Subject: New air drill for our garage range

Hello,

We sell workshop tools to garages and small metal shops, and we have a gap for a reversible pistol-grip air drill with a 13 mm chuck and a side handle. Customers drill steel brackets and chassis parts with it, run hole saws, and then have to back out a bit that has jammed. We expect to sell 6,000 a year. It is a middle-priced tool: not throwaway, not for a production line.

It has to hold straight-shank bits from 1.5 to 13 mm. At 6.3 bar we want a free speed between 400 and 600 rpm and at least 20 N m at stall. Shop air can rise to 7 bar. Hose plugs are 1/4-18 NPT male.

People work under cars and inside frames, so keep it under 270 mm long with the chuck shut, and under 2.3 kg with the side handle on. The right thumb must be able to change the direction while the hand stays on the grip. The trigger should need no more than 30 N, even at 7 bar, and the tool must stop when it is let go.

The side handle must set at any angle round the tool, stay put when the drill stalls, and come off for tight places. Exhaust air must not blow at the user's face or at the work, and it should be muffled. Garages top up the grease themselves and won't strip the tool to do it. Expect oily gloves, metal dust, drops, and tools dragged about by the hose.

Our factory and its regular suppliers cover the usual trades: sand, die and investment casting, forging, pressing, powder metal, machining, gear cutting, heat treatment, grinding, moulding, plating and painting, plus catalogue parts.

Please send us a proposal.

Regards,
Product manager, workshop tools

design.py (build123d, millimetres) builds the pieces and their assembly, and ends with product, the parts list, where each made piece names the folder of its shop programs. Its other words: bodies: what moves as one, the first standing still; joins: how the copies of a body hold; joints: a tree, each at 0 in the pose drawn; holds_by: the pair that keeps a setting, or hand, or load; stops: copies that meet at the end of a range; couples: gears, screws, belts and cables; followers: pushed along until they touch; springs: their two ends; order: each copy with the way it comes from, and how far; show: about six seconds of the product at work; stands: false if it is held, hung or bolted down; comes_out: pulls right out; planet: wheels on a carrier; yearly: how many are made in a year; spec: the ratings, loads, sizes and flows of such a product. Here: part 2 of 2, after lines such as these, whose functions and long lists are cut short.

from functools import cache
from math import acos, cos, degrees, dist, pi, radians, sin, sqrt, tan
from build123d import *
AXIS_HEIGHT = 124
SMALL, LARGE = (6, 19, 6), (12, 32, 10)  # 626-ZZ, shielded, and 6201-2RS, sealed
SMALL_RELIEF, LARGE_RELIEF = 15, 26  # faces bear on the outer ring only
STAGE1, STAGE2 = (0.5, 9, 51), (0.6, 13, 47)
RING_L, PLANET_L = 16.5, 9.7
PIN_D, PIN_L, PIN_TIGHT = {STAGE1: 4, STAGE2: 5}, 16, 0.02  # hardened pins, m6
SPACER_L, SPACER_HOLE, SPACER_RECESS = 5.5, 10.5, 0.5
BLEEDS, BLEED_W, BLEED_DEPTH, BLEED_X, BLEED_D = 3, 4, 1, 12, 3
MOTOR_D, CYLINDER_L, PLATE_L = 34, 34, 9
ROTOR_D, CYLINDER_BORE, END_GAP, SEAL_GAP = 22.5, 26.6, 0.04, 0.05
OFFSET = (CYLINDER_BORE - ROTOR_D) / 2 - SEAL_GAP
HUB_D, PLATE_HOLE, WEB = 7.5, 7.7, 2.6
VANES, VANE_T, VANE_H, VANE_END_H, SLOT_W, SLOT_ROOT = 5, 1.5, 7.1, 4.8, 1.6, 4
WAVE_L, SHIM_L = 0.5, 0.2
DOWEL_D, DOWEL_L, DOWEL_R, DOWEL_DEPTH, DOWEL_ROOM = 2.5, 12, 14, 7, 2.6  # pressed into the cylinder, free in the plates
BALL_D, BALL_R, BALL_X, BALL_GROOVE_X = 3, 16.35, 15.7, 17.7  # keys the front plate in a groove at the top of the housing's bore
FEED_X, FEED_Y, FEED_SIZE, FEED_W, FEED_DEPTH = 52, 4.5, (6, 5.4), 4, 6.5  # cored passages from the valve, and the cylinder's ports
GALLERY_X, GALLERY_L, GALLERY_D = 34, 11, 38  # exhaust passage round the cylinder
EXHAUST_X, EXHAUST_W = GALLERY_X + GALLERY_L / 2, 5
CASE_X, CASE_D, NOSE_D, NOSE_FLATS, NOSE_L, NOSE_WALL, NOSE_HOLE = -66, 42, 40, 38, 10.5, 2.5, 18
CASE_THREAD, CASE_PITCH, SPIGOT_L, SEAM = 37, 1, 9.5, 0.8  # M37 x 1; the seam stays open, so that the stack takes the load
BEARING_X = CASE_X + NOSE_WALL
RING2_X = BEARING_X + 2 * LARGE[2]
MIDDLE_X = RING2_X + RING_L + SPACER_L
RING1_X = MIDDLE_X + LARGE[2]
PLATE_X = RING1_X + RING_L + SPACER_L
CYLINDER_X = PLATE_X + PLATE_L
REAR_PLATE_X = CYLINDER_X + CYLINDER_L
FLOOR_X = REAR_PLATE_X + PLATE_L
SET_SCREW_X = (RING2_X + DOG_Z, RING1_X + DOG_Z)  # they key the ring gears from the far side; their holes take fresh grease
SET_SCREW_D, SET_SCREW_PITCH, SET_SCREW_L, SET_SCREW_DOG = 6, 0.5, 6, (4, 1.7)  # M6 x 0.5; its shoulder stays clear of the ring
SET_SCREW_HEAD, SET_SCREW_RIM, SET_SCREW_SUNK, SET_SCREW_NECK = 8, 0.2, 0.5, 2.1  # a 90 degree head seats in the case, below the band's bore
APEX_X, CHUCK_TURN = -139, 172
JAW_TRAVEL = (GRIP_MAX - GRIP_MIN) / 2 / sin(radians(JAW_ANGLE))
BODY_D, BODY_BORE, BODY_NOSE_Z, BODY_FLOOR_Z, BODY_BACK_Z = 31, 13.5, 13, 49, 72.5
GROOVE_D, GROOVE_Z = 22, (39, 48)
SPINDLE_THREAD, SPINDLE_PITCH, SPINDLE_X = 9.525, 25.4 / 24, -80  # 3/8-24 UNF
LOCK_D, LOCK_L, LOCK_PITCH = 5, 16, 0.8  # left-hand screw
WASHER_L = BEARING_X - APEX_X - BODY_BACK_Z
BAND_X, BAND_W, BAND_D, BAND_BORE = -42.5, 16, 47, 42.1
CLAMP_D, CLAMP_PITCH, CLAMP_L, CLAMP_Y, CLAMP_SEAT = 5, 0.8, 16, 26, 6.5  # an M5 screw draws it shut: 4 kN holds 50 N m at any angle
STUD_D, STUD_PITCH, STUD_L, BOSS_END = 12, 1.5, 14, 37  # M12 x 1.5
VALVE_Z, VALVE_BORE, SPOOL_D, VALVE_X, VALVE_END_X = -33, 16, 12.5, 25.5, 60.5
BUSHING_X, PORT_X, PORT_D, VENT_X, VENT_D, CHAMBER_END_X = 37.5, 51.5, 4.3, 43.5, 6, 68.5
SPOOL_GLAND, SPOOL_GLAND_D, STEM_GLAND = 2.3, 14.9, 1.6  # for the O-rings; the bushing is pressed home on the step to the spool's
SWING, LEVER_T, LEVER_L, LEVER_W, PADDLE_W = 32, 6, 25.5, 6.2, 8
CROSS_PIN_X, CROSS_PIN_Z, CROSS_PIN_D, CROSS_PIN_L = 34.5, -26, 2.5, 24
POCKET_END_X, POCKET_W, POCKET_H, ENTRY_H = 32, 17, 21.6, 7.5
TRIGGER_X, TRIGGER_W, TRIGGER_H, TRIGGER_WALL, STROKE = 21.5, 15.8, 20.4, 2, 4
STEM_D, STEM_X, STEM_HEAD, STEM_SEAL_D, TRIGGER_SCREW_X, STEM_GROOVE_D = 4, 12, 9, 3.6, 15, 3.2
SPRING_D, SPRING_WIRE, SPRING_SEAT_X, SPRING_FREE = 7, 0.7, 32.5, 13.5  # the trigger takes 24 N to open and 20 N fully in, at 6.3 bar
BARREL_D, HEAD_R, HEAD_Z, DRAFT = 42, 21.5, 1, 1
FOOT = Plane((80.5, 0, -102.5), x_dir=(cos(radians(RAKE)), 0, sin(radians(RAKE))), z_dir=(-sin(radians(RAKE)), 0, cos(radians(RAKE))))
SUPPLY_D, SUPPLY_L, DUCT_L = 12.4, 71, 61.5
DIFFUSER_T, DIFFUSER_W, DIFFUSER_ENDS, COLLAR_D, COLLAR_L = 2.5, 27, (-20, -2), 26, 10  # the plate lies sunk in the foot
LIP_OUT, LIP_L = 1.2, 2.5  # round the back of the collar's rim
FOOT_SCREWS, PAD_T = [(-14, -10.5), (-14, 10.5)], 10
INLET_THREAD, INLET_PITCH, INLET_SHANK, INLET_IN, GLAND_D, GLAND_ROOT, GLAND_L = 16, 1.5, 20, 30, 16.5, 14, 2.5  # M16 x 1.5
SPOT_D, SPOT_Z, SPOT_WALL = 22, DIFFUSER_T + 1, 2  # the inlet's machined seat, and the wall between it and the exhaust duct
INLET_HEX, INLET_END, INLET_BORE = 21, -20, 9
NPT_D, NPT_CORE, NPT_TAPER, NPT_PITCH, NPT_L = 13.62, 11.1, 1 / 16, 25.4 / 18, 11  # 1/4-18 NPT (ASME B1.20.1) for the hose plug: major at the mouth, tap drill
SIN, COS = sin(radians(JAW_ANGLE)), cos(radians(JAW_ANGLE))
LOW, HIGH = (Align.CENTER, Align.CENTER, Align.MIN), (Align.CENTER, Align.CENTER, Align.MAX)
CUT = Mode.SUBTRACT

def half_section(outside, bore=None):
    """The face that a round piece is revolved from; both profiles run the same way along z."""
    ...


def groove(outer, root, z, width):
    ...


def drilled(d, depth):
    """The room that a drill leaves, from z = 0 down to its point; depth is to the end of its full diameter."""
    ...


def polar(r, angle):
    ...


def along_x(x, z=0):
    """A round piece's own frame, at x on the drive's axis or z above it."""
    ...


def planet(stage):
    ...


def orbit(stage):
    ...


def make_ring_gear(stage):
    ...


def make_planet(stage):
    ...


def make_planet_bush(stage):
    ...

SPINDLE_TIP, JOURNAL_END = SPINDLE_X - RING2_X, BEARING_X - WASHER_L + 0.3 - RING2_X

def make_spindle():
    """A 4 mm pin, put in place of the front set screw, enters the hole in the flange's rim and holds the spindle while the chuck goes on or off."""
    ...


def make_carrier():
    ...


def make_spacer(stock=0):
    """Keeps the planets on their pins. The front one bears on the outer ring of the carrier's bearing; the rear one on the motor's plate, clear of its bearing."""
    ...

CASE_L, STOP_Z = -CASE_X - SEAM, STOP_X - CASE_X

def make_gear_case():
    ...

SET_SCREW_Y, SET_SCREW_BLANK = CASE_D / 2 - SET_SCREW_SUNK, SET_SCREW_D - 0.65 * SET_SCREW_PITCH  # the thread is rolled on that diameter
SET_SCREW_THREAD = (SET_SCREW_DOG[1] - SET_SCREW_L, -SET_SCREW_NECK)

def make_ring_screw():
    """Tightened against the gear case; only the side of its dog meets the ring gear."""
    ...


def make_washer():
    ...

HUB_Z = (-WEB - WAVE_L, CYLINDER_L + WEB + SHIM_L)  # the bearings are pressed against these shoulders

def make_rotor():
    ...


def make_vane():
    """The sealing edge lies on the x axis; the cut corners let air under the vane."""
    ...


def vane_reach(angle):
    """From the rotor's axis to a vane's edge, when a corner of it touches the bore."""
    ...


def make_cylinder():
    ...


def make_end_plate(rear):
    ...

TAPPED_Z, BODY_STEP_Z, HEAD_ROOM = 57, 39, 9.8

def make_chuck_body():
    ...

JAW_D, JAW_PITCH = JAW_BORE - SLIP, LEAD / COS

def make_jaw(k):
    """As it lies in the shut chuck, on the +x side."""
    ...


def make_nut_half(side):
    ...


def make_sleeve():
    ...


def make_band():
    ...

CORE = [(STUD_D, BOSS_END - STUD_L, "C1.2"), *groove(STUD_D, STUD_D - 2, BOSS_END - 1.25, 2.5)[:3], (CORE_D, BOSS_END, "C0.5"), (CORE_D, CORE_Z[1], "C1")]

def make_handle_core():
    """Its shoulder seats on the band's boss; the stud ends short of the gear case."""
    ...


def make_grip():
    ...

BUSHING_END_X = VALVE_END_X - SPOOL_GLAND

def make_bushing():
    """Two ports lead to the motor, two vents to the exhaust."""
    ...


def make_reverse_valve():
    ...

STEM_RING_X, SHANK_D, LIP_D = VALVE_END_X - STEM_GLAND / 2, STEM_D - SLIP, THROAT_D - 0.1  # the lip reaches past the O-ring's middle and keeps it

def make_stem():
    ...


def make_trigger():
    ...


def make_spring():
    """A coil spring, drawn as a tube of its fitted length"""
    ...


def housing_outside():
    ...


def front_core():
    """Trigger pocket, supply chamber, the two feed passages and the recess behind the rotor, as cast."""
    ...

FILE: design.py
def duct_corners(height=0):
    """The exhaust duct as (x, y, radius), so far up from the foot; it narrows between the diffuser's screws."""
    lean = height * tan(radians(DRAFT))
    side = [(-30.5 + lean, 12.5 - lean, 9.5 - 2 * lean), (-17.5 - lean, 12.5 - lean, 1.5), (-17.5 - lean, 8 - lean, 1.5), (-SPOT_D / 2 - SPOT_WALL - lean, 8 - lean, 1.5)]
    return [(x, -y, r) for x, y, r in side] + side[::-1]


def duct(height=0):
    with BuildSketch(Plane.XY.offset(height)) as outline:
        Polygon(*[(x, y) for x, y, _ in duct_corners(height)], align=None)
        for x, y, radius in duct_corners(height):
            fillet(outline.vertices().sort_by_distance((x, y, 0))[0], radius)
    return outline.sketch

def diffuser_outline(play=0):
    with BuildSketch() as outline:
        SlotCenterPoint((sum(DIFFUSER_ENDS) / 2, 0), (DIFFUSER_ENDS[0], 0), DIFFUSER_W + 2 * play)
    return outline.sketch


@cache
def foot_core():
    """Diffuser seat, supply bore and exhaust duct, which passes round the valve, in FOOT's frame."""
    with BuildPart() as core:
        loft([duct(DIFFUSER_T), duct(DUCT_L + 37)])
        with BuildSketch(Plane.XY.offset(DUCT_L)):
            Rectangle(80, 40)
            with Locations((-22.8, 0)):
                RectangleRounded(7.6, 22, 2, mode=CUT)
        extrude(amount=40, mode=CUT)
        extrude(Pos(0, 0, DIFFUSER_T) * diffuser_outline(0.2), -DIFFUSER_T - 1, taper=-3)
        revolve(half_section([(SUPPLY_D, DIFFUSER_T), (SUPPLY_D - 1, SUPPLY_L, "R2")]), Axis.Z)
    return core.part


THREAD_DEPTH = SPIGOT_L + 1.5
MOTOR_BORE = [(CASE_THREAD, 0), (CASE_THREAD, THREAD_DEPTH), (CASE_THREAD - CASE_PITCH, THREAD_DEPTH), (CASE_THREAD - CASE_PITCH, THREAD_DEPTH + 2),
              (MOTOR_D, THREAD_DEPTH + 2, "C0.5"), *groove(MOTOR_D, GALLERY_D, GALLERY_X + GALLERY_L / 2, GALLERY_L), (MOTOR_D, FLOOR_X)]
PORT_THREAD_END = INLET_IN + 2.5
INLET_PORT = [(SPOT_D, DIFFUSER_T - 1), (SPOT_D, SPOT_Z), (GLAND_D, SPOT_Z, "C0.4"), (GLAND_D, SPOT_Z + GLAND_L), (INLET_THREAD, SPOT_Z + GLAND_L),
              (INLET_THREAD, PORT_THREAD_END), (INLET_THREAD - INLET_PITCH, PORT_THREAD_END), (INLET_THREAD - INLET_PITCH, PORT_THREAD_END + 2.5)]
VALVE_SEAT = [(VALVE_BORE + 0.6, POCKET_END_X), (VALVE_BORE, POCKET_END_X + 0.3), (VALVE_BORE, BUSHING_END_X), (SPOOL_GLAND_D, BUSHING_END_X), (SPOOL_GLAND_D, VALVE_END_X)]
PILOT_D, PILOT_L, BALL_GROOVE_R = 2.3, 9, BALL_R + 0.1


def make_housing():
    with BuildPart() as housing:
        add(housing_outside())
        add([front_core(), FOOT * foot_core()], mode=CUT)
        revolve(along_x(0) * half_section(MOTOR_BORE), Axis.X, mode=CUT)
        revolve(along_x(0, VALVE_Z) * half_section(VALVE_SEAT), Axis((0, 0, VALVE_Z), (1, 0, 0)), mode=CUT)
        revolve(FOOT * half_section(INLET_PORT), Axis(FOOT.origin, FOOT.z_dir), mode=CUT)
        with Locations(FOOT), Locations(*[Pos(x, y, DIFFUSER_T) * Rot(180, 0, 0) for x, y in FOOT_SCREWS]):
            add(drilled(PILOT_D, PILOT_L), mode=CUT)
        with Locations(along_x(0, BALL_GROOVE_R)):
            Cylinder(BALL_D / 2, BALL_GROOVE_X, align=LOW, mode=CUT)
        with Locations(Plane.XZ.shift_origin((CROSS_PIN_X, 0, CROSS_PIN_Z))):
            Hole(CROSS_PIN_D / 2)
        with Locations(Plane((BLEED_X, BARREL_D / 2, 0), z_dir=(0, 1, 0))):
            Hole(BLEED_D / 2, BARREL_D / 4)
    return housing.part


def make_diffuser():
    with BuildPart() as diffuser:
        extrude(diffuser_outline(), DIFFUSER_T)
        revolve(half_section([(COLLAR_D, -COLLAR_L, "R0.5"), (COLLAR_D + 0.3, 0)]), Axis.Z)
        with Locations((LIP_OUT + 1, 0, -COLLAR_L)):
            Cone(COLLAR_D / 2 - 1.1, COLLAR_D / 2 - 1, LIP_L, align=LOW)
        revolve(half_section([(INLET_SHANK + 0.4, -COLLAR_L), (INLET_SHANK + 0.7, DIFFUSER_T)]), Axis.Z, mode=CUT)
        with BuildSketch():
            for k, length in enumerate((21, 20, 15)):  # exhaust slots
                with Locations((-19.7 - 3.8 * k, 0)):
                    SlotOverall(length, 2.2, rotation=90)
            with Locations(*FOOT_SCREWS):
                Circle(1.6)
        extrude(amount=DIFFUSER_T, taper=DRAFT, mode=CUT)
    return diffuser.part


def make_muffler():
    """Open-cell foam, which the exhaust passes through."""
    with BuildPart() as pad:
        extrude(duct(), PAD_T)
    return pad.part


HEX_TOP, HEX_CORNERS = -COLLAR_L - 0.3, 24.3
INLET = [(19, INLET_END, "C0.4"), (20.5, INLET_END + 2), (HEX_CORNERS, INLET_END + 3), (HEX_CORNERS, HEX_TOP - 1.2), (20.8, HEX_TOP),
         (INLET_SHANK, HEX_TOP), (INLET_SHANK, SPOT_Z), (GLAND_ROOT, SPOT_Z), (GLAND_ROOT, SPOT_Z + GLAND_L),
         (INLET_THREAD, SPOT_Z + GLAND_L), (INLET_THREAD, INLET_IN, "C1")]
NPT_END, NPT_ROOM, NPT_INNER_D = INLET_END + NPT_L, 3, NPT_D - NPT_TAPER * NPT_L
# The thread is cut on its taper; it is drawn plain, at the major diameter of its inner end
INLET_INSIDE = [(NPT_D + 0.2, INLET_END), (NPT_INNER_D, INLET_END + (NPT_D + 0.2 - NPT_INNER_D) / 2), (NPT_INNER_D, NPT_END), (NPT_CORE, NPT_END),
                (NPT_CORE, NPT_END + NPT_ROOM), (INLET_BORE, NPT_END + NPT_ROOM + 0.3 * (NPT_CORE - INLET_BORE)), (INLET_BORE, INLET_IN)]


def make_inlet():
    with BuildPart() as inlet:
        revolve(half_section(INLET, INLET_INSIDE), Axis.Z)
        with BuildSketch():
            RegularPolygon(INLET_HEX / 2, 6, major_radius=False)
        extrude(amount=INLET_IN, both=True, mode=Mode.INTERSECT)
    return inlet.part


# ---------------------------------------------------------------- bought parts

O_RINGS = {"Valve": (12.5, 1.5), "Stem": (3.5, 1.5), "Inlet": (14, 1.5)}  # bore, cord; squeezed by 19, 17 and 17%


def make_bearing_ring(size, outer):
    bore, outside, width = size
    race = bore + 0.32 * (outside - bore)
    with BuildPart() as ring:
        if outer:
            revolve(half_section([(outside, 0, "C0.3"), (outside, width, "C0.3")], [(race + 0.6, 0), (race + 0.6, width)]), Axis.Z)
        else:
            revolve(half_section([(race, 0), (race, width)], [(bore, 0, "C0.3"), (bore, width, "C0.3")]), Axis.Z)
    return ring.part


def make_pin(d, length, bore=0):
    with BuildPart() as pin:
        revolve(half_section([(d, 0, f"C{d / 10}"), (d, length, f"C{d / 10}")], [(bore, 0), (bore, length)]), Axis.Z)
    return pin.part


def make_bearing_washer(length):
    """The shim, or the wave washer drawn flat at its fitted height"""
    with BuildPart() as washer:
        Cylinder(SMALL[1] / 2 - 0.15, length, align=LOW)
        Hole(SMALL_RELIEF / 2)
    return washer.part


def make_ball(d):
    with BuildPart() as ball:
        Sphere(d / 2)
    return ball.part


def make_cap_screw(d, length):
    with BuildPart() as screw:
        revolve(half_section([(d, -length, f"C{0.12 * d}"), (d, 0), (1.7 * d, 0), (1.7 * d, d, "C0.4")]), Axis.Z)
        with BuildSketch(Plane.XY.offset(d)):
            RegularPolygon(0.4 * d, 6, major_radius=False)
        extrude(amount=-0.55 * d, mode=CUT)
    return screw.part


def make_o_ring(bore, cord):
    with BuildPart() as ring:
        Torus((bore + cord) / 2, cord / 2)
    return ring.part


def make_set_screw(d, length):
    with BuildPart() as screw:
        revolve(half_section([(d, -length, f"C{0.12 * d}"), (d, 0)]), Axis.Z)
        with BuildSketch():
            RegularPolygon(d / 4, 6, major_radius=False)
        extrude(amount=-0.39 * length, mode=CUT)
    return screw.part


def make_pan_screw(d, length, head, height, point):
    with BuildPart() as screw:
        revolve(half_section([(d - 2 * point[0], -length), (d, point[1] - length), (d, 0), (head, 0), (head, height, f"R{height / 2}")]), Axis.Z)
        with Locations((0, 0, height)), PolarLocations(0, 2, angular_range=180):
            Box(head / 2, d / 5, height / 2, align=HIGH, mode=CUT)
    return screw.part


if __name__ == "__main__":
    UP = Pos(0, 0, AXIS_HEIGHT)

    def drive(x, turn=0):
        return UP * along_x(x).location * Rot(0, 0, turn)

    valve, chuck, foot = UP * along_x(0, VALVE_Z).location, drive(APEX_X, CHUCK_TURN), UP * FOOT.location
    handle, reverse = UP * Pos(BAND_X, 0, 0) * Rot(180, 0, 0), valve * Rot(0, 0, SWING)
    THIRDS, FIFTHS = (0, 120, 240), [360 * k / VANES for k in range(VANES)]
    vane, spacer, dowel = make_vane(), make_spacer(), make_pin(DOWEL_D, DOWEL_L)
    first_planet, second_planet = make_planet(STAGE1), make_planet(STAGE2)
    first_bush, second_bush = make_planet_bush(STAGE1), make_planet_bush(STAGE2)
    first_pin, second_pin = make_pin(PIN_D[STAGE1], PIN_L), make_pin(PIN_D[STAGE2], PIN_L)
    small_inner, small_outer, large_inner, large_outer = (make_bearing_ring(size, outer) for size in (SMALL, LARGE) for outer in (False, True))
    ring_screw, foot_screw = make_ring_screw(), make_pan_screw(2.9, 9.5, 5.5, 2.4, (1.15, 2.3))

    small_places = [drive(CYLINDER_X + HUB_Z[0] - SMALL[2]), drive(CYLINDER_X + HUB_Z[1])]
    large_places = [drive(x) for x in (BEARING_X, BEARING_X + LARGE[2], MIDDLE_X)]
    planet_z, pin_z = RING_L - PLANET_L - 0.15, RING_L - PIN_L - 0.2
    first, second = ([drive(x, a) * Pos(orbit(stage), 0) * Rot(0, 0, 180 + (180 + a * stage[1]) / planet(stage)[1]) for a in THIRDS]
                     for x, stage in ((RING1_X, STAGE1), (RING2_X, STAGE2)))

    assembly = Compound(children=[
        UP * make_housing(),  # Housing-1

        drive(CASE_X) * make_gear_case(),  # Gear case-1
        drive(CYLINDER_X) * make_cylinder(),  # Cylinder-1
        drive(CYLINDER_X) * Rot(180, 0, 0) * make_end_plate(False),  # Front plate-1
        drive(REAR_PLATE_X) * make_end_plate(True),  # Rear plate-1
        *[drive(x) * Pos(DOWEL_R, 0) * dowel for x in (REAR_PLATE_X - DOWEL_DEPTH, CYLINDER_X + DOWEL_DEPTH - DOWEL_L)],  # Motor dowel
        UP * Pos(BALL_X, 0, BALL_R) * make_ball(BALL_D),  # Key ball-1
        drive(CYLINDER_X + HUB_Z[0]) * make_bearing_washer(WAVE_L),  # Wave washer-1
        drive(REAR_PLATE_X + WEB) * make_bearing_washer(SHIM_L),  # Rotor shim-1
        drive(CYLINDER_X) * make_rotor(),  # Rotor-1
        *[drive(CYLINDER_X + CYLINDER_L / 2, a) * Plane.ZX.location * Pos(0, vane_reach(a)) * vane for a in FIFTHS],  # Vane
        *[place * small_inner for place in small_places],  # Rotor bearing inner
        *[place * small_outer for place in small_places],  # Rotor bearing outer
        drive(RING1_X) * make_ring_gear(STAGE1),  # Ring gear-1
        drive(RING2_X) * make_ring_gear(STAGE2),  # Output ring gear-1
        *[drive(x) * Pos(0, SET_SCREW_Y) * Rot(-90, 0, 0) * ring_screw for x in SET_SCREW_X],  # Ring set screw
        *[drive(x - SPACER_L) * spacer for x in (MIDDLE_X, PLATE_X)],  # Gear spacer
        *[place * Pos(0, 0, planet_z) * first_planet for place in first],  # First planet
        *[place * Pos(0, 0, planet_z) * second_planet for place in second],  # Second planet
        *[place * Pos(0, 0, planet_z) * first_bush for place in first],  # Planet bush
        *[place * Pos(0, 0, planet_z) * second_bush for place in second],  # Output bush
        *[place * Pos(0, 0, pin_z) * first_pin for place in first],  # Planet pin
        *[place * Pos(0, 0, pin_z) * second_pin for place in second],  # Output pin
        drive(RING1_X) * make_carrier(),  # Carrier-1
        drive(RING2_X) * make_spindle(),  # Spindle-1
        *[place * large_inner for place in large_places],  # Gear bearing inner
        *[place * large_outer for place in large_places],  # Gear bearing outer
        drive(BEARING_X - WASHER_L) * make_washer(),  # Spindle washer-1
        chuck * make_chuck_body(),  # Chuck body-1
        chuck * make_jaw(0),  # Jaw A-1
        chuck * Rot(0, 0, 120) * make_jaw(1),  # Jaw B-1
        chuck * Rot(0, 0, 240) * make_jaw(2),  # Jaw C-1
        chuck * make_nut_half(1),  # Nut half A-1
        chuck * make_nut_half(-1),  # Nut half B-1
        chuck * make_sleeve(),  # Chuck sleeve-1
        drive(APEX_X + BODY_FLOOR_Z) * Rot(180, 0, 0) * make_pan_screw(LOCK_D, LOCK_L, 9.5, 3.7, (0.6, 0.6)),  # Chuck screw-1
        drive(BAND_X) * make_band(),  # Handle band-1
        UP * Pos(BAND_X, CLAMP_Y, CLAMP_SEAT) * make_cap_screw(CLAMP_D, CLAMP_L),  # Band screw-1
        handle * make_handle_core(),  # Handle core-1
        handle * make_grip(),  # Handle grip-1
        valve * make_bushing(),  # Valve bushing-1
        reverse * make_reverse_valve(),  # Reverse valve-1
        valve * Pos(0, 0, VALVE_END_X - SPOOL_GLAND / 2) * make_o_ring(*O_RINGS["Valve"]),  # Valve O-ring-1
        valve * make_stem(),  # Valve stem-1
        valve * Pos(0, 0, STEM_RING_X) * make_o_ring(*O_RINGS["Stem"]),  # Stem O-ring-1
        valve * Pos(0, 0, TRIGGER_X) * make_spring(),  # Trigger spring-1
        valve * make_trigger(),  # Trigger-1
        valve * Pos(STEM_GROOVE_D / 2 + 8, 0, TRIGGER_SCREW_X) * Rot(0, 90, 0) * make_set_screw(3, 8),  # Trigger screw-1
        UP * Pos(CROSS_PIN_X, CROSS_PIN_L / 2, CROSS_PIN_Z) * Rot(90, 0, 0) * make_pin(CROSS_PIN_D, CROSS_PIN_L, 1.5),  # Cross pin-1
        foot * Pos(0, 0, DIFFUSER_T) * make_muffler(),  # Muffler pad-1
        foot * make_diffuser(),  # Diffuser-1
        *[foot * Pos(x, y) * Rot(180, 0, 0) * foot_screw for x, y in FOOT_SCREWS],  # Diffuser screw
        foot * make_inlet(),  # Inlet-1
        foot * Pos(0, 0, SPOT_Z + GLAND_L / 2) * make_o_ring(*O_RINGS["Inlet"]),  # Inlet O-ring-1
    ])


def made(material, finish, *threads):
    return {"material": material, "finish": finish, "threads": list(threads)}


def thread(male, d, pitch, start, end):
    return {"male": male, "d": d, "pitch": pitch, "from": list(start), "to": list(end)}


def bought(name, finish="steel", **more):
    return {"bought": name, "finish": finish, **more}


def copies(piece, *numbers):
    return [f"{piece}-{n}" for n in numbers]


def place(x, z=0, y=0):
    return [x, y, AXIS_HEIGHT + z]


def way(down, angle=0, back=0):
    """A direction in the product: so far out from the drive at that angle from straight down, and so far back."""
    x, y = polar(down, angle)
    return [back, y, -x]


def at_foot(x, y, z):
    return list(FOOT.from_local_coords((x, y, z)) + Vector(0, 0, AXIS_HEIGHT))


def put(names, source, travel, **more):
    return {"put": names.split(", ") if isinstance(names, str) else names, "from": source, "travel": travel, **more}


def hinge(name, on, at, **more):
    return {"name": name, "type": "hinge", "on": on, "moves": name, "at": at, "axis": BACK, **more}


CASE_STEEL, FREE_STEEL, ALLOY_STEEL = "case-hardening steel 16MnCr5", "free-cutting steel 11SMnPb30", "alloy steel 42CrMo4"
PIECES = {
    "Housing": made("aluminium A356", "#c8101c paint", thread(False, CASE_THREAD, CASE_PITCH, (0, 0, 0), (THREAD_DEPTH, 0, 0)),
                    thread(False, INLET_THREAD, INLET_PITCH, *(FOOT.from_local_coords((0, 0, z)) for z in (SPOT_Z + GLAND_L, PORT_THREAD_END)))),
    "Gear case": made(FREE_STEEL, "chrome", thread(True, CASE_THREAD, CASE_PITCH, (0, 0, CASE_L + 2), (0, 0, SPIGOT_L - CASE_X)),
                      *[thread(False, SET_SCREW_D, SET_SCREW_PITCH, *((0, y, x - CASE_X) for y in (SET_SCREW_Y - SET_SCREW_NECK, LARGE[1] / 2))) for x in SET_SCREW_X]),
    "Cylinder": made(CASE_STEEL, "steel"),
    "Front plate": made("sintered steel", "steel"),
    "Rear plate": made("sintered steel", "steel"),
    "Rotor": made(CASE_STEEL, "steel"),
    "Vane": made("phenolic laminate", "#8a5a2b plastic"),
    "Ring gear": made("sintered steel", "steel"),
    "Output ring gear": made(CASE_STEEL, "steel"),
    "Gear spacer": made("sintered steel", "steel"),
    "First planet": made(CASE_STEEL, "steel"),
    "Second planet": made(CASE_STEEL, "steel"),
    "Planet bush": made("phosphor bronze", "bronze"),
    "Output bush": made("phosphor bronze", "bronze"),
    "Carrier": made(CASE_STEEL, "steel"),
    "Spindle": made(ALLOY_STEEL, "steel", thread(True, SPINDLE_THREAD, SPINDLE_PITCH, (0, 0, SPINDLE_TIP), (0, 0, JOURNAL_END - 2))),  # from bar tempered to 30 HRC
    "Spindle washer": made(FREE_STEEL, "blackened steel"),
    "Chuck body": made("steel C45", "chrome", thread(False, SPINDLE_THREAD, SPINDLE_PITCH, (0, 0, BODY_BACK_Z), (0, 0, TAPPED_Z))),
    **{f"Jaw {k}": made(ALLOY_STEEL, "steel") for k in "ABC"},
    **{f"Nut half {k}": made("sintered steel", "steel") for k in "AB"},
    "Chuck sleeve": made(FREE_STEEL, "blackened steel"),
    "Handle band": made(ALLOY_STEEL, "chrome", thread(False, STUD_D, STUD_PITCH, (BOSS_END, 0, 0), (BAND_BORE / 2, 0, 0))),
    "Handle core": made("steel C45", "blackened steel", thread(True, STUD_D, STUD_PITCH, (0, 0, CORE[0][1]), (0, 0, CORE[1][1]))),
    "Handle grip": made("TPE", "black plastic"),
    "Valve bushing": made("brass C360", "brass"),
    "Reverse valve": made("zinc", "black paint"),
    "Valve stem": made("cold-heading steel C10C", "brass"),
    "Trigger spring": made("spring steel", "brass"),
    "Trigger": made("PA6-GF30", "black plastic"),
    "Muffler pad": made("foam", "dark grey foam"),
    "Diffuser": made("PP", "black plastic"),
    "Inlet": made(FREE_STEEL, "blackened steel", thread(True, INLET_THREAD, INLET_PITCH, (0, 0, SPOT_Z + GLAND_L), (0, 0, INLET_IN)),
                  thread(False, NPT_INNER_D, NPT_PITCH, (0, 0, INLET_END), (0, 0, NPT_END))),
    "Ring set screw": made("bolt steel 23MnB4", "blackened steel", thread(True, SET_SCREW_D, SET_SCREW_PITCH, *((0, 0, z) for z in SET_SCREW_THREAD))),
}
BOUGHT = {
    **{f"Rotor bearing {ring}": bought("ball bearing 626-ZZ", material="bearing steel 100Cr6") for ring in ("inner", "outer")},
    **{f"Gear bearing {ring}": bought("ball bearing 6201-2RS", material="bearing steel 100Cr6") for ring in ("inner", "outer")},
    "Motor dowel": bought(f"ISO2338 {DOWEL_D}x{DOWEL_L}"),
    "Key ball": bought(f"BALL {BALL_D}"),
    "Wave washer": bought(f"wave spring washer {SMALL_RELIEF}x{SMALL[1]}, 1.2 high free, 25 N at {WAVE_L}", "blackened steel", material="spring steel", grams=0.1),
    "Rotor shim": bought(f"shim ring {SMALL_RELIEF}x{SMALL[1]}x{SHIM_L}, picked in steps of 0.01", material="spring steel", grams=0.2),
    "Planet pin": bought(f"hardened dowel pin ISO 8734 {PIN_D[STAGE1]}x{PIN_L}", material="bearing steel 100Cr6", grams=1.6),
    "Output pin": bought(f"hardened dowel pin ISO 8734 {PIN_D[STAGE2]}x{PIN_L}", material="bearing steel 100Cr6", grams=2.4),
    "Band screw": bought(f"ISO4762 M{CLAMP_D}x{CLAMP_L}", "blackened steel"),
    "Trigger screw": bought("ISO4026 M3x8", "blackened steel"),
    "Diffuser screw": bought("TAPPING 2.9x9.5", "zinc steel"),
    "Chuck screw": bought(f"left-hand pan head screw M{LOCK_D}x{LOCK_L}", "blackened steel", material="steel", grams=4,
                          threads=[thread(True, LOCK_D, LOCK_PITCH, (0, 0, 0), (0, 0, -LOCK_L))]),
    "Cross pin": bought(f"spring pin ISO 8752 {CROSS_PIN_D}x{CROSS_PIN_L}", "blackened steel", material="spring steel", grams=0.6),
    **{f"{name} O-ring": bought(f"ORING {bore:g}x{cord:g}", "black rubber", material="rubber NBR") for name, (bore, cord) in O_RINGS.items()},
}

BACK, FRONT, TOP, DOWN, FAR = [1, 0, 0], [-1, 0, 0], [0, 0, 1], [0, 0, -1], [0, 1, 0]
BELOW_FOOT = list(-FOOT.z_dir)
FIRST, SECOND = (teeth / (teeth + ring) for _, teeth, ring in (STAGE1, STAGE2))
STAGES = [("First planet", STAGE1, "rotor", "Rotor-1", "carrier", RING1_X, FIRST),
          ("Second planet", STAGE2, "carrier", "Carrier-1", "spindle", RING2_X, SECOND)]
JAWS = {f"Jaw {name}-1": way(SIN, CHUCK_TURN + 120 * k, COS) for k, name in enumerate("ABC")}
OPEN = 360 * JAW_TRAVEL / JAW_PITCH
FEEDS = {at: place(REAR_PLATE_X - FEED_DEPTH / 2, -14, side * FEED_Y) for at, side in ((0, 1), (-2 * SWING, -1))}  # by the lever's place
OUTLET = at_foot(-23.5, 0, 1)

product = {
    "name": "Reversible 13 mm air drill",
    "yearly": 6000,
    "stands": False,
    "pieces": {**{name: {"folder": name.lower().replace(" ", "_"), **piece} for name, piece in PIECES.items()}, **BOUGHT},
    "bodies": {
        "frame": ["Housing-1"],
        "rotor": ["Rotor-1", *copies("Rotor bearing inner", 1, 2)],
        **{f"vane {n}": [f"Vane-{n}"] for n in range(1, VANES + 1)},
        "carrier": ["Carrier-1", "Gear bearing inner-3", *copies("Planet pin", 1, 2, 3)],
        "spindle": ["Spindle-1", *copies("Gear bearing inner", 1, 2), *copies("Output pin", 1, 2, 3), "Spindle washer-1", "Chuck body-1", "Chuck screw-1"],
        **{f"first planet {n}": [f"First planet-{n}", f"Planet bush-{n}"] for n in (1, 2, 3)},
        **{f"second planet {n}": [f"Second planet-{n}", f"Output bush-{n}"] for n in (1, 2, 3)},
        "sleeve": ["Chuck sleeve-1", "Nut half A-1", "Nut half B-1"],
        **{jaw[:-2].lower(): [jaw] for jaw in JAWS},
        "reverse": ["Reverse valve-1"],
        "trigger": ["Trigger-1", "Trigger screw-1", "Valve stem-1", "Stem O-ring-1"],
        "band": ["Handle band-1"],
        "band screw": ["Band screw-1"],
        "handle": ["Handle core-1", "Handle grip-1"],
    },
    "joins": [  # the outer rings are push fits: the gear case clamps the large ones, the wave washer loads the small ones
        *[[f"Rotor bearing inner-{n}", "Rotor-1", "press"] for n in (1, 2)],
        *[[f"Gear bearing inner-{n}", shaft, "press"] for n, shaft in ((1, "Spindle-1"), (2, "Spindle-1"), (3, "Carrier-1"))],
        *[[f"{pin}-{n}", flange, "press"] for pin, flange in (("Planet pin", "Carrier-1"), ("Output pin", "Spindle-1")) for n in (1, 2, 3)],
        *[[f"Nut half {k}-1", "Chuck sleeve-1", "press"] for k in "AB"],
        *[[f"Motor dowel-{n}", "Cylinder-1", "press"] for n in (1, 2)], ["Valve bushing-1", "Housing-1", "press"],
        ["Cross pin-1", "Housing-1", "press"], ["Handle grip-1", "Handle core-1", "press"],
    ],
    "joints": [
        hinge("rotor", "frame", place(CYLINDER_X)), hinge("carrier", "frame", place(MIDDLE_X)), hinge("spindle", "frame", place(BEARING_X)),
        *[{"name": f"vane {k + 1}", "type": "slide", "on": "rotor", "moves": f"vane {k + 1}", "at": place(CYLINDER_X + CYLINDER_L / 2),
           "axis": way(1, 360 * k / VANES), "range": [vane_reach(a) - vane_reach(360 * k / VANES) for a in (0, 180)], "holds_by": "load"} for k in range(VANES)],
        *[hinge(f"{name} {k + 1}".lower(), carrier, list(Vector(place(x + RING_L - PLANET_L / 2)) + Vector(way(orbit(stage), 120 * k))))
          for name, stage, _, _, carrier, x, _ in STAGES for k in range(3)],
        hinge("sleeve", "spindle", place(APEX_X + GROOVE_Z[0]), range=[-OPEN, 0]),
        *[{"name": jaw[:-2].lower(), "type": "slide", "on": "spindle", "moves": jaw[:-2].lower(), "at": place(APEX_X), "axis": along, "range": [0, JAW_TRAVEL]}
          for jaw, along in JAWS.items()],
        hinge("reverse", "frame", place(PORT_X, VALVE_Z), range=[-2 * SWING, 0], holds_by=["Valve O-ring-1", "Reverse valve-1"]),
        {"name": "trigger", "type": "slide", "on": "frame", "moves": "trigger", "at": place(TRIGGER_X, VALVE_Z), "axis": BACK, "range": [0, STROKE]},
        {"name": "handle", "type": "screw", "on": "band", "moves": "handle", "at": place(BAND_X, -BOSS_END), "axis": DOWN, "pitch": STUD_PITCH,
         "range": [0, 360 * STUD_L / STUD_PITCH], "comes_out": True},
        {"name": "band screw", "type": "screw", "on": "band", "moves": "band screw", "at": place(BAND_X, CLAMP_SEAT, CLAMP_Y), "axis": TOP, "pitch": CLAMP_PITCH,
         "range": [0, 360 * CLAMP_L / CLAMP_PITCH], "comes_out": True},
        hinge("band", "frame", place(BAND_X), after={"band screw": 360}, holds_by=["Handle band-1", "Gear case-1"]),
    ],
    "stops": [
        {"joint": "trigger", "at": 0, "between": ["Valve stem-1", "Reverse valve-1"]},
        {"joint": "trigger", "at": STROKE, "between": ["Trigger-1", "Reverse valve-1"]},
        *[{"joint": "reverse", "at": at, "between": ["Reverse valve-1", "Housing-1"]} for at in (-2 * SWING, 0)],
        {"joint": "jaw a", "at": 0, "between": ["Jaw A-1", "Jaw B-1"]},
        {"joint": "jaw c", "at": JAW_TRAVEL, "between": ["Jaw C-1", "Nut half B-1"]},
    ],
    "couples": [
        *[{"follows": carrier, "drive": drive, "ratio": ratio, "between": [f"{name}-1", wheel], "planet": True}
          for name, _, drive, wheel, carrier, _, ratio in STAGES],
        *[{"follows": f"{name} {n}".lower(), "drive": drive, "ratio": (ratio - 1) * stage[1] / planet(stage)[1], "between": [f"{name}-{n}", wheel], "planet": True}
          for name, stage, drive, wheel, _, _, ratio in STAGES for n in (1, 2, 3)],
        *[{"follows": jaw[:-2].lower(), "drive": "sleeve", "ratio": -JAW_PITCH / 360, "between": [jaw, f"Nut half {half}-1"]} for jaw, half in zip(JAWS, "ABB")],
    ],
    # air and rotation push the vanes out, not a spring or their weight
    "followers": [{"joint": f"vane {n}", "between": [f"Vane-{n}", "Cylinder-1"], "toward": 1} for n in range(1, VANES + 1)],
    "springs": [{"copy": "Trigger spring-1", "from": ["trigger", place(TRIGGER_X, VALVE_Z)], "to": ["reverse", place(SPRING_SEAT_X, VALVE_Z)]}],
    "order": [  # chuck screw, inlet, gear case (50 N m) and ring set screws (3 N m) go in with threadlocker; it is no listed join
        {"put": ["Housing-1"]},
        put("Valve O-ring-1", FRONT, 70), put("Valve bushing-1", FRONT, 70),

        {"group": "valve", "steps": [
            {"put": ["Reverse valve-1"]},
            {"group": "stem", "steps": [{"put": ["Valve stem-1"]}, put("Stem O-ring-1", FRONT, 55)]}, put("@stem", BACK, 55)]},
        put("@valve", FRONT, 70, turn={"at": place(0, VALVE_Z), "axis": BACK, "angle": -SWING}),

        put("Cross pin-1", FAR, 35), put("Trigger spring-1", FRONT, 35), put("Trigger-1", FRONT, 25), put("Trigger screw-1", DOWN, 15),
        {"group": "motor", "steps": [
            {"put": ["Rotor-1"]},
            {"group": "rear plate", "steps": [{"put": ["Rear plate-1"]}, put("Rotor shim-1", BACK, 10), put("Rotor bearing inner-2, Rotor bearing outer-2", BACK, 10)]}, put("@rear plate", BACK, 15),
            {"group": "cylinder", "steps": [{"put": ["Cylinder-1"]}, put("Motor dowel-1", BACK, 12), put("Motor dowel-2", FRONT, 12)]}, put("@cylinder", FRONT, 80),
            put(copies("Vane", 1, 2, 3, 4, 5), FRONT, 65),
            {"group": "front plate", "steps": [{"put": ["Front plate-1"]}, put("Wave washer-1", FRONT, 10), put("Rotor bearing inner-1, Rotor bearing outer-1", FRONT, 10)]},
            put("@front plate", FRONT, 30), put("Key ball-1", TOP, 5)]},
        put("@motor", FRONT, 75),
        {"group": "gearbox", "steps": [
            {"put": ["Gear case-1"]},
            {"group": "spindle", "steps": [  # each bearing is pressed on by its inner ring, with the flange on an anvil that clears the pins
                {"put": ["Spindle-1"]}, put(copies("Output pin", 1, 2, 3), BACK, 10),
                *[put(f"Gear bearing inner-{n}, Gear bearing outer-{n}", FRONT, 40) for n in (2, 1)]]},
            put("@spindle", BACK, 95),
            put("Output ring gear-1", BACK, 60), put(copies("Output bush", 1, 2, 3), BACK, 55), put(copies("Second planet", 1, 2, 3), BACK, 55),
            put("Gear spacer-1", BACK, 45),
            {"group": "carrier", "steps": [
                {"put": ["Carrier-1"]}, put(copies("Planet pin", 1, 2, 3), BACK, 10), put("Gear bearing inner-3, Gear bearing outer-3", FRONT, 30)]},
            put("@carrier", BACK, 50), put("Ring gear-1", BACK, 30), put(copies("Planet bush", 1, 2, 3), BACK, 25), put(copies("First planet", 1, 2, 3), BACK, 25),
            put("Gear spacer-2", BACK, 10), put(copies("Ring set screw", 1, 2), FAR, 10)]},
        put("@gearbox", FRONT, 20),
        put("Muffler pad-1", BELOW_FOOT, 20), put("Diffuser-1", BELOW_FOOT, 10), put(copies("Diffuser screw", 1, 2), BELOW_FOOT, 25),
        {"group": "inlet", "steps": [{"put": ["Inlet-1"]}, put("Inlet O-ring-1", list(FOOT.z_dir), 15)]}, put("@inlet", BELOW_FOOT, 30),
        put("Spindle washer-1", FRONT, 20),
        {"group": "chuck", "steps": [
            {"put": ["Chuck body-1"]}, put("Chuck screw-1", FRONT, 60), *[put(jaw, along, 80) for jaw, along in JAWS.items()],
            put("Nut half A-1", way(1, CHUCK_TURN), 25), put("Nut half B-1", way(-1, CHUCK_TURN), 25), put("Chuck sleeve-1", BACK, 40)]},
        put("@chuck", FRONT, 20),  # its screw goes in last, through the open jaws; listed before the jaws, which stand shut
        put("Handle band-1", FRONT, 110), put("Band screw-1", TOP, 25),
        {"group": "handle", "steps": [{"put": ["Handle core-1"]}, put("Handle grip-1", DOWN, 100)]}, put("@handle", DOWN, 20),
    ],
    "show": [
        {"move": {"sleeve": -0.6 * OPEN}, "seconds": 1}, {"move": {"sleeve": 0}, "seconds": 0.8},
        {"move": {"reverse": -2 * SWING}, "seconds": 0.4}, {"move": {"trigger": STROKE}, "seconds": 0.3},
        {"move": {"rotor": -720 / FIRST / SECOND}, "seconds": 1.6, "steady": True}, {"move": {"trigger": 0}, "seconds": 0.3},
        {"move": {"reverse": 0}, "seconds": 0.4}, {"move": {"trigger": STROKE}, "seconds": 0.3},
        {"move": {"rotor": 0}, "seconds": 1.4, "steady": True}, {"move": {"trigger": 0}, "seconds": 0.3},
    ],
    "spec": {
        "size": [238, None, 148],
        "grams": 2000,
        "mates": [["Inlet-1", "NPT 1/4"]],
        "loads": [{"in": "Housing-1", "bar": 7}, {"joint": "spindle", "newton_metres": 24}],
        "flows": [  # to the live feed port, and from the idle one and the exhaust port to the diffuser; the vanes carry the air between them
            *[{"of": "air", "bar": 6.3, "in": at_foot(0, 0, INLET_END + 3), "out": FEEDS[at], "bore": 4,
               "open": {"trigger": STROKE, "reverse": at}, "shut": {"trigger": 0, "reverse": at}} for at in FEEDS],
            *[{"of": "air", "bar": 1, "in": FEEDS[at], "out": OUTLET, "open": {"reverse": -2 * SWING - at}} for at in FEEDS],
            {"of": "air", "bar": 1, "in": place(EXHAUST_X, ROTOR_D / 2 + OFFSET), "out": OUTLET},
            {"of": "air", "bar": 0.5, "in": place(PLATE_X - SPACER_L / 2, SPACER_HOLE / 2 - 1), "out": place(BLEED_X, y=BARREL_D / 2 - 1)},  # the gear room's vent
        ],
    },
}
